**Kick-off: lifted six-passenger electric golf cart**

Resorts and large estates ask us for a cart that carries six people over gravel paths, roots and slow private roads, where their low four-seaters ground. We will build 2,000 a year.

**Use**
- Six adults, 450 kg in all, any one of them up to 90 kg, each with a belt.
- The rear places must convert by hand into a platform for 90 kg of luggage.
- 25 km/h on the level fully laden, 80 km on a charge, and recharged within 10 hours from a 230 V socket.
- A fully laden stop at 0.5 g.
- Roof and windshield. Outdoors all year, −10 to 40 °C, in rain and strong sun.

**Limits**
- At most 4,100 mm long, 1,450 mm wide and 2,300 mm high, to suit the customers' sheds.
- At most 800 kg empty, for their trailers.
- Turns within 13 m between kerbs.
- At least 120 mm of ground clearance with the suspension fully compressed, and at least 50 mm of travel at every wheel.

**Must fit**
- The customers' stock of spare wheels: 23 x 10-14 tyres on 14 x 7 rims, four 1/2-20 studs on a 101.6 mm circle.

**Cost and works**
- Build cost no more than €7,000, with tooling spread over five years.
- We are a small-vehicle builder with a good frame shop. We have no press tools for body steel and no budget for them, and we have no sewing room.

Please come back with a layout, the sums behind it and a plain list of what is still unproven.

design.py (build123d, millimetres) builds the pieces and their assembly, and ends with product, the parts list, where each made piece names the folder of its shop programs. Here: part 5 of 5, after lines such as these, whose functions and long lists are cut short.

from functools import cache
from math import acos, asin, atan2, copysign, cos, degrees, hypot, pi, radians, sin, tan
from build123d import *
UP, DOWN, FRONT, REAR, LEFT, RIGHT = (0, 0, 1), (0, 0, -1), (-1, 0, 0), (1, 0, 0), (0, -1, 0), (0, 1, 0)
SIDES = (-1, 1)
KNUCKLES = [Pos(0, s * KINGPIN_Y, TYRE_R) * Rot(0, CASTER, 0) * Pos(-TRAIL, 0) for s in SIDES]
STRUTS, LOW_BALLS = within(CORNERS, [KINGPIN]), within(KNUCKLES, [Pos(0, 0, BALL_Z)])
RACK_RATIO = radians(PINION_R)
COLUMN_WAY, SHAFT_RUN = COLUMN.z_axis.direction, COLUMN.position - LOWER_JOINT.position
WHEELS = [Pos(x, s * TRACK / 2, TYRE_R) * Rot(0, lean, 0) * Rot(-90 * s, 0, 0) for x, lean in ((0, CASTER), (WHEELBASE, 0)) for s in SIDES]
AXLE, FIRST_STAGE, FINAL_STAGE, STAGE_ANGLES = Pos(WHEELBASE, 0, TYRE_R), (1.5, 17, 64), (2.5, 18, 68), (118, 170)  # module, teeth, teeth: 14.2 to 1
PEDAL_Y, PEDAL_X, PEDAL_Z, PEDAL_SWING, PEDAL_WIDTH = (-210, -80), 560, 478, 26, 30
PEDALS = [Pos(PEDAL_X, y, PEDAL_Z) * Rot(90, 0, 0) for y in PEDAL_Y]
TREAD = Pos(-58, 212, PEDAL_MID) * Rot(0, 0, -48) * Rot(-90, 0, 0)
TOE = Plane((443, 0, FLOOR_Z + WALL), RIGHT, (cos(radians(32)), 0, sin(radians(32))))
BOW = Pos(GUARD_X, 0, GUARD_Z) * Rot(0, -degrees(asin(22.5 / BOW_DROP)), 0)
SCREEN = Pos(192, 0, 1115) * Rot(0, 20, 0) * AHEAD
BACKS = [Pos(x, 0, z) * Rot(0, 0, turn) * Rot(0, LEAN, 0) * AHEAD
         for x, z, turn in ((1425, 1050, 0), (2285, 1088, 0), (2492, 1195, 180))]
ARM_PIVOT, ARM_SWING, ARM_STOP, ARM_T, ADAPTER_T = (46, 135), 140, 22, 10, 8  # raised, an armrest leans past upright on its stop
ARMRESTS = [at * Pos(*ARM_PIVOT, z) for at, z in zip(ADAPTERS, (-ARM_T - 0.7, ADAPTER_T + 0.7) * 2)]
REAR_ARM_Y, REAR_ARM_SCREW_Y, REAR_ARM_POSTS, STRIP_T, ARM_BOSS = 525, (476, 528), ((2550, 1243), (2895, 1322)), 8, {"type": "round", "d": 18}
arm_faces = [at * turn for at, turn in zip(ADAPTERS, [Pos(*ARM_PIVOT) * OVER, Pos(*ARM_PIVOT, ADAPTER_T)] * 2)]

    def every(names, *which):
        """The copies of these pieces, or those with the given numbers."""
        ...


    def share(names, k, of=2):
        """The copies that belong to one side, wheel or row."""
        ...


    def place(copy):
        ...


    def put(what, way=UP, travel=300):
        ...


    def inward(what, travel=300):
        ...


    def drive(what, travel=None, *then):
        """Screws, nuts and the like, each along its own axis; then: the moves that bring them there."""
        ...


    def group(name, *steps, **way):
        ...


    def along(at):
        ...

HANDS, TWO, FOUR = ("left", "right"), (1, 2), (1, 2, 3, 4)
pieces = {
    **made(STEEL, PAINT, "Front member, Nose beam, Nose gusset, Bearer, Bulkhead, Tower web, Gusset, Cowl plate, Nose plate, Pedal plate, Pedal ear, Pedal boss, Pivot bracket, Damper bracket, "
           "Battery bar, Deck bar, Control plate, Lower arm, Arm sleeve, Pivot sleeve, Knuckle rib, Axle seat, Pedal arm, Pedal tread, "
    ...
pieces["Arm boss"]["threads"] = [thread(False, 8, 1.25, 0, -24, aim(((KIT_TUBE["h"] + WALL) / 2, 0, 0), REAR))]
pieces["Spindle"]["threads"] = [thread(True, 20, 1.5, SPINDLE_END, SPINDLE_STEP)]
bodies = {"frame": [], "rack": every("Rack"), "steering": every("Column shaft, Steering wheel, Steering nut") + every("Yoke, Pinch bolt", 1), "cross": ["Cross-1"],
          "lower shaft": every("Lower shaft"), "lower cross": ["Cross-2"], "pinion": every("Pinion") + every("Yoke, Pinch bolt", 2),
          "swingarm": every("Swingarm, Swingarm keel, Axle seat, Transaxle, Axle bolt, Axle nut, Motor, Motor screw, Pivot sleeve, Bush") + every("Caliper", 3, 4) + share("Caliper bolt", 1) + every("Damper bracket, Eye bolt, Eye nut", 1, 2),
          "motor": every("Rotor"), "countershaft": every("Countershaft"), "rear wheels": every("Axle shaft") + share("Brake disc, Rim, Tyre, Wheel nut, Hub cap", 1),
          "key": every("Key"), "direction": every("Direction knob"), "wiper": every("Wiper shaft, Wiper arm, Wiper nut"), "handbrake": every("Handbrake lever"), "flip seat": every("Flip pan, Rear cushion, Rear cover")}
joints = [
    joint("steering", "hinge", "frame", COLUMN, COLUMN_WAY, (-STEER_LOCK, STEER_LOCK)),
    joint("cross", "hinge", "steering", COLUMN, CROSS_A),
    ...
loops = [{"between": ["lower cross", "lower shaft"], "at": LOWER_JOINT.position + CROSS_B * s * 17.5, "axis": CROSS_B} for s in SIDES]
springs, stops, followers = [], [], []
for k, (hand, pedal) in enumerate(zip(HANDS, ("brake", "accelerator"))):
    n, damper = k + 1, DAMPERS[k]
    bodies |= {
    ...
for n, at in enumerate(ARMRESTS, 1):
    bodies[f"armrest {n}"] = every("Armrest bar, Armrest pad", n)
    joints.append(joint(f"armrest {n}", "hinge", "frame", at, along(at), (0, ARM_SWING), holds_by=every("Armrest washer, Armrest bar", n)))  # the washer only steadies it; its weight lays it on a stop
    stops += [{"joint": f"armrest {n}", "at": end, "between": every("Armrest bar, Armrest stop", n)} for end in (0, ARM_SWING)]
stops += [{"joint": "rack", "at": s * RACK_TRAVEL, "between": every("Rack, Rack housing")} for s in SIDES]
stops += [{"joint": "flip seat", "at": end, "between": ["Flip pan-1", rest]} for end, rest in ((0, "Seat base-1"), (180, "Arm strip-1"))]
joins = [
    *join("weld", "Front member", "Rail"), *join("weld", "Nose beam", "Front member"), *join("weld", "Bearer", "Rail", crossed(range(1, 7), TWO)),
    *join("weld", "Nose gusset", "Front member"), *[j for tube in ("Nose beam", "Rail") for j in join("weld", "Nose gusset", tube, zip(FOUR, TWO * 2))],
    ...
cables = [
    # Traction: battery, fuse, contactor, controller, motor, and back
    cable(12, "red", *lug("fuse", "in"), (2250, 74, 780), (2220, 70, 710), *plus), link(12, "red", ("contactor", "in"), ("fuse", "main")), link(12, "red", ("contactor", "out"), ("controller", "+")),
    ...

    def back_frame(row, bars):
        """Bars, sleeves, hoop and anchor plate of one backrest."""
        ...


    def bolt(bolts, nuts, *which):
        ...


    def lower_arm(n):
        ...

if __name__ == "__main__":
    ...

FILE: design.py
    def front_corner(k):
        n, out, hand, strut = k + 1, (0, SIDES[k], 0), HANDS[k], along(STRUTS[k])
        return [
            *group(f"{hand} strut unit", put(every("Strut, Strut rod", n)), put(every("Bump stop", n), strut), put(every("Front spring", n), strut), put(every("Spring cap", n), strut), put(every("Ball stud, Ball cup", n + 2), strut), path=[(0, 0, -26), Vector(out) * 300]),
            *drive(every("Cup nut", n + 2)),
            *group(f"{hand} upright", put(f"{hand.title()} knuckle"), put(share("Knuckle rib", k), along(KNUCKLES[k])), put(every("Spindle", n), out), path=[along(KNUCKLES[k]) * 28, Vector(out) * 300]),
            *drive(every("Stud nut", n, n + 2), 20), *drive(share("Strut bolt", k)),
            *group(f"{hand} hub", put(every("Hub", n)), put(share("Wheel stud", k) + every("Bearing cone, Bearing cup", 2 * n - 1), Vector(out) * -1), put(every("Hub seal", n), Vector(out) * -1), put(every("Bearing cone, Bearing cup", 2 * n), out), **{"from": out, "travel": 200}),
            *drive(every("Spindle washer", n), 30), *drive(every("Spindle nut", n), 30), *drive(every("Split pin", n), 40), *drive(every("Grease cap", n), 30)]

    def damper_unit(n):
        return group(f"damper {n}", put(every("Damper, Damper rod", n)), put(every("Bump stop", n + 2)), put(every("Rear spring", n)), put(every("Spring cap", n + 2)), put(every("Damper eye", n)), **{"from": REAR, "travel": 200})

    def pedal_unit(n, unit):
        return [*group(f"pedal {n}", put(every("Pedal arm", n)), put(every("Pedal boss", n), LEFT, 30), put(every("Pedal tread", n), along(PEDALS[0] * TREAD)), put(every("Pedal pad", n), along(PEDALS[0] * TREAD)),
                       put(every("Pedal bush, Pedal core, Stop sleeve", n), LEFT, 40)),
                *drive(every("Pedal stop, Pedal bolt", n), 57), *drive(every("Pedal nut, Stop nut", n), 18),
                *group(f"plunger {n}", put(unit), put(every("Pedal spring", n), FRONT), put(every("Push rod", n), FRONT), **{"from": DOWN, "travel": 200}), *drive(share("Cylinder bolt", n - 1), 55), *drive(share("Cylinder nut", n - 1), 18)]

    def backrest(row):
        ahead, screws, bolts = along(BACKS[row]), share("Back screw", row, 3), share("Belt bolt", row, 3)
        return [*group(f"backrest {row + 1}", put(every("Back shell", row + 1)), put(every("Back board", row + 1), ahead), drive(share("Shell screw", row, 3)), put(every("Backrest", row + 1), ahead), put(every("Backrest cover", row + 1), ahead), **{"from": ahead, "travel": 150}),
                *drive(screws[::2], (120, 47, 82)[row]), *drive(screws[1::2], (120, 47, 47)[row]), *put((every("Seat belt") + every("Rear belt"))[2 * row:2 * row + 2] + share("Buckle", row, 3), ahead, 150),
                *drive(share("Anchor bolt", row, 3)), *drive(bolts[:2], (120, 95, 100)[row], (0, 130, 0)), *drive(bolts[2:3], 95), *drive(bolts[3:], 95)]

    order = [
        *put("Rail"), *put("Front member", FRONT), *put("Nose beam", FRONT), *put(share("Nose gusset", 0)), *put(share("Nose gusset", 1), DOWN), *put("Bearer"), *put("Battery bar"), *put(["Bulkhead-2"], FRONT), *inward("Tower web"), *put(["Bulkhead-1"], FRONT), *inward("Gusset"), *put("Cowl plate"), *put(["Nose plate-1"], FRONT),
        *put("Pedal plate, Pedal ear"), *put("Pivot bracket", DOWN), *put("Damper member"), *put(every("Damper bracket", 3, 4), DOWN), *put("Front upright, Rear upright"), *put("Deck bar"), *put("Control plate", FRONT),
        *inward("Rail sleeve", 60), *put("Bearer sleeve", UP, 50), *drive("Rail plug", 14), *drive("Horn", 40), *drive("Horn nut"),
        *lower_arm(1), *lower_arm(2), *put("Rack housing, Rack, Pinion, Tie rod, Tie stud", REAR, 100), *bolt("Rack bolt", "Rack nut"), *front_corner(0), *front_corner(1),
        *group("rear axle", put("Swingarm"), inward("Pivot sleeve"), put("Swingarm keel", DOWN), put("Axle seat"), put(every("Damper bracket", 1, 2)), put(every("Bush, Bush core", 1), LEFT), put(every("Bush, Bush core", 2), RIGHT),
               group("drive unit", put("Transaxle, Axle shaft, Countershaft"), put("Motor, Rotor", LEFT, 60), drive("Motor screw", 250)), bolt("Axle bolt", "Axle nut"), **{"from": DOWN, "travel": 400}),
        *bolt("Pivot bolt", "Pivot nut", 3, 4), *damper_unit(1), *damper_unit(2), *bolt("Eye bolt", "Eye nut"),
        *inward("Brake disc"), *[step for copy in every("Caliper") for step in put([copy], place(copy).x_axis.direction * -1, 60)], *drive("Caliper bolt"),
        *put("Controller, Contactor, Fuse, Charger, Converter, Buzzer", FRONT), *drive("Unit screw, Earth screw"), *drive("Unit nut"), *put("Harness clip", DOWN, 50), *drive("Clip screw"),
        *put("Floor"), *put("Grommet", UP, 30), *inward("Front sill, Rear sill"), *drive("Sill screw"),
        *put("Lower grille", FRONT), *put("Underbody", UP, 500), *drive("Panel washer, Underbody screw"),
        *drive(share("Underbody nut", 0), 25, (0, 0, -190)), *drive(share("Underbody nut", 1), 12), *bolt("Floor bolt", "Floor nut", 13, 14), *put("Left headlamp, Right headlamp"), *drive("Lamp screw", 150),
        *put("Front mat, Rear mat"), *pedal_unit(1, "Master cylinder"), *pedal_unit(2, "Throttle sensor"),
        *group("lower shaft", put("Yoke, Cross, Lower shaft"), path=[COLUMN_WAY * 30, SHAFT_RUN * 0.6, (130, -90, 270)]), *drive(["Pinch bolt-2"]),
        *drive(share("Panel spacer", 0), 10),
        *group("windshield", put("Screen leg"), put("Screen bar, Screen header", along(SCREEN)), put("Dash bar", REAR),
               put(every("Post sleeve", *FOUR), TOE.z_dir, 40), put(every("Post sleeve", 5, 6), UP, 40), inward(every("Post sleeve", 7, 10), 40), put("Dash", REAR), drive("Dash screw"), put("Key switch, Key", REAR), drive(share("Panel screw", 0, 3)),
               put("Column, Column shaft", REAR), bolt("Column bolt", "Column nut"), path=[COLUMN_WAY * 30, (0, 0, 900)]),
        *[step for k, s in enumerate(SIDES) for step in drive(share("Leg bolt", k), 52, (0, -s * 70, 0), (60, 0, -30), (500, 0, 0))], *drive("Leg nut", 14), *drive(["Pinch bolt-1"], 24, (0, 0, -130), (250, 0, 0)),
        *put("Steering wheel", COLUMN_WAY), *drive("Steering nut"), *drive("Instrument pod", 40), *drive("Pod screw"),
        *group("nose", put("Cowl"), drive("Grille", 50), drive("Grille screw"), path=[(0, 0, 8), (-14, 0, 56), (-500, 0, 0)]), *drive("Cowl screw"),
        *drive("Pane seal", 50), *drive("Pane", 50), *put("Wiper motor, Wiper shaft", SCREEN.y_axis.direction, 150), *drive("Wiper arm", 40), *drive("Wiper nut"),
        *put("Centre mirror", along(SCREEN) * -1, 60), *put("Left mirror", LEFT), *put("Right mirror", RIGHT), *drive("Screen screw"),
        *group("brush guard", put("Guard top"), put("Guard upright", DOWN), put("Guard bow", along(BOW) * -1, 60), put("Guard tie", LEFT), put(["Nose plate-2"], REAR), drive("Guard plug"), **{"from": FRONT, "travel": 300}), *drive("Guard bolt"),
        *[step for n, s in zip(TWO, SIDES) for step in drive(every("Guard nut", n), 17, (0, -s * 55, 0))],
        *group("front seat frame", put(every("Seat bar", 1, 2)), put("Front leg", DOWN), put(share("Seat foot", 0), DOWN), put("Left post, Right post", DOWN, 60), put(["Seat cheek-1"], RIGHT, 100), put(["Seat cheek-2"], LEFT, 100),
               back_frame(0, every("Belt bar, Arm bar, Back bar", 1)), inward(every("Arm adapter", 1, 2)),
               put("Handbrake bracket", FRONT, 60), inward(every("Post sleeve", 8, 11), 40)),
        *[step for n in (3, 4) for step in group(f"seat portal {n}", put(every("Seat bar", n)), put(share("Middle leg", n - 3), DOWN), put(share("Seat foot", n - 1, 4), DOWN))],
        *[step for n, s in zip(range(5, 9), SIDES * 2) for step in drive(every("Floor bolt", n, n + 4), 67, (s * 45, 0, 0))], *drive(every("Floor nut", *range(5, 13))),
        *drive("Seat bar plug", 14), *group("pedestal", put("Pedestal"), drive("Direction switch, Direction knob", 40), drive(share("Panel screw", 1, 3)), path=[(0, 0, 5), (-120, 0, 0), (0, 0, 320)]),
        *put("Handbrake, Handbrake lever", FRONT, 60), *drive("Handbrake bolt"), *drive("Handbrake nut", 25, (0, 0, -60), (700, 0, 0)),

        *group("rear body", put("Tub"), put("Deck"), put("Left quarter", LEFT), put("Right quarter", RIGHT), drive("Tail lamp, Charge socket", 40), drive("Tub screw"), drive(share("Panel screw", 2, 3))), *drive("Seat screw"),
        *put("Battery"), *bolt("Floor bolt", "Floor nut", 1, 2, 3, 4), *drive("Hatch nut", 14), *drive("Hatch", 20), *drive("Hatch screw"), *drive(share("Panel spacer", 1), 10),
        *group("rear seat frame", put("Kit runner"), put("Kit bar, Rear post"), put("Arm boss", UP, 70), put("Back support"), back_frame(1, every("Belt bar, Arm bar, Back bar", 2)), back_frame(2, ["Belt bar-3", "Back bar-3", "Back bar-4"]), inward(every("Arm adapter", 3, 4)),
               put("Runner sleeve", DOWN, 70), inward(every("Post sleeve", 9, 12), 40), drive("Runner plug", 14)),
        *drive("Bar plug", 14),
        *drive(share("Kit bolt", 0)), *drive(share("Kit bolt", 1)), *drive("Kit nut"), {"put": ["Seat base-1"], "path": [(0, 0, 4), (60, 0, 0), (0, 0, 300)]},
        *[step for k in (0, 1) for step in group(f"rear armrest {k + 1}", put(every("Arm strip", k + 1)), put(every("Hinge ear, Short arm post, Tall arm post", k + 1)), drive(every("Arm top", k + 1), 100), drive(share("Arm top screw", k)))],
        *[step for k, s in enumerate(SIDES) for step in drive(share("Arm strip screw", k), 27, (0, s * 150, 0))],
        *[step for n in TWO for step in group(f"seat {n}", put(every("Seat tray", n)), put(every("Seat board", n)), put(share("Seat catch", n - 1), UP, 20), put(every("Seat cushion", n)), put(every("Seat cover", n)), **{"from": UP, "travel": 100})],
        *[step for n in FOUR for step in drive(every("Armrest stop, Armrest washer", n)) + group(f"arm {n}", put(every("Armrest bar", n)), put(every("Armrest pad", n), ARMRESTS[n - 1].x_axis.direction), **{"from": along(arm_faces[n - 1]), "travel": 100})],
        *bolt("Armrest bolt", "Armrest nut"), *backrest(0), *backrest(1), *backrest(2),
        *group("flip", put("Flip pan"), put("Rear cushion"), put("Rear cover"), path=[(0, 0, STRIP_T + 2), (400, 0, 0)]), *bolt("Flip bolt", "Flip nut"),
        *group("rear step", put("Step plate"), put("Step bar, Grab bar"), put("Grab rail", REAR), put("Grab rung, Hitch plate, Licence plate holder", REAR), drive("Step plug", 14), put("Step"), drive("Step screw"), **{"from": REAR, "travel": 300}), *bolt("Step bolt", "Step nut"),
        *group("roof frame", put("Roof rail"), put("Roof bar"), put("Roof spacer"), inward("Roof sleeve", 40), drive("Roof plug", 14)), *bolt("Post bolt", "Post nut"), *put("Soundbar", FRONT, 120), *drive("Soundbar screw"), *put("Canopy"), *drive("Sealing washer"), *drive("Canopy bolt, Crown bolt"), *drive("Roof washer"), *drive("Canopy nut"),
        *[step for n in FOUR for step in put(every("Rim, Tyre", n), along(WHEELS[n - 1]))], *drive("Wheel nut, Hub cap", 40)]

    def struts(travel):
        return {f"{hand} strut": travel for hand in HANDS}

    product = {
        "name": "Lifted six-passenger electric golf cart", "yearly": 2000, "pieces": pieces, "bodies": bodies, "joins": joins, "joints": joints, "loops": loops, "stops": stops, "springs": springs, "followers": followers,
        "couples": [{"follows": "rack", "drive": "pinion", "ratio": RACK_RATIO, "between": ["Rack-1", "Pinion-1"]},
                    {"follows": "countershaft", "drive": "motor", "ratio": -FIRST_STAGE[1] / FIRST_STAGE[2], "between": ["Countershaft-1", "Rotor-1"]},
                    {"follows": "rear wheels", "drive": "countershaft", "ratio": -FINAL_STAGE[1] / FINAL_STAGE[2], "between": ["Axle shaft-1", "Countershaft-1"]}],
        "cables": cables, "carries": [{"on": [seat], "newtons": 2000} for seat in every("Seat cover, Rear cover")],
        "spec": {"size": [3660, 1310, 2090], "grams": 720000, "volts": 72, "watts": 5000, "mates": [["Hub-1", "PCD 101.6"]],
                 "loads": [{"on": anchor, "newtons": 3500, "way": along(back)} for anchor, back in zip(every("Anchor plate"), BACKS)]},
        "rolls": {"along": FRONT, "wheels": list(zip(("left front wheel", "right front wheel", "rear wheels", "rear wheels"), every("Tyre"))), "driven_by": "rear wheels"},
        "order": order,
        "show": [{"move": {"key": 60, "direction": 45, "steering": 450, "wiper": 90, **struts(0)}, "seconds": 1.2},
                 {"light": True, "move": {"steering": 0, "wiper": 0, "accelerator": PEDAL_SWING, **struts(0)}, "seconds": 1},
                 {"move": {"motor": 2560}, "seconds": 2, "steady": True},
                 {"move": {"accelerator": 0, "brake": PEDAL_SWING, "left damper rod": -40, **struts(-30)}, "seconds": 0.5},
                 {"move": {"left damper rod": 0, "handbrake": 30, **struts(0)}, "seconds": 0.5},
                 {"move": {"brake": 0, "flip seat": 180, **{f"armrest {n}": ARM_SWING for n in FOUR}}, "seconds": 1.3}],
    }
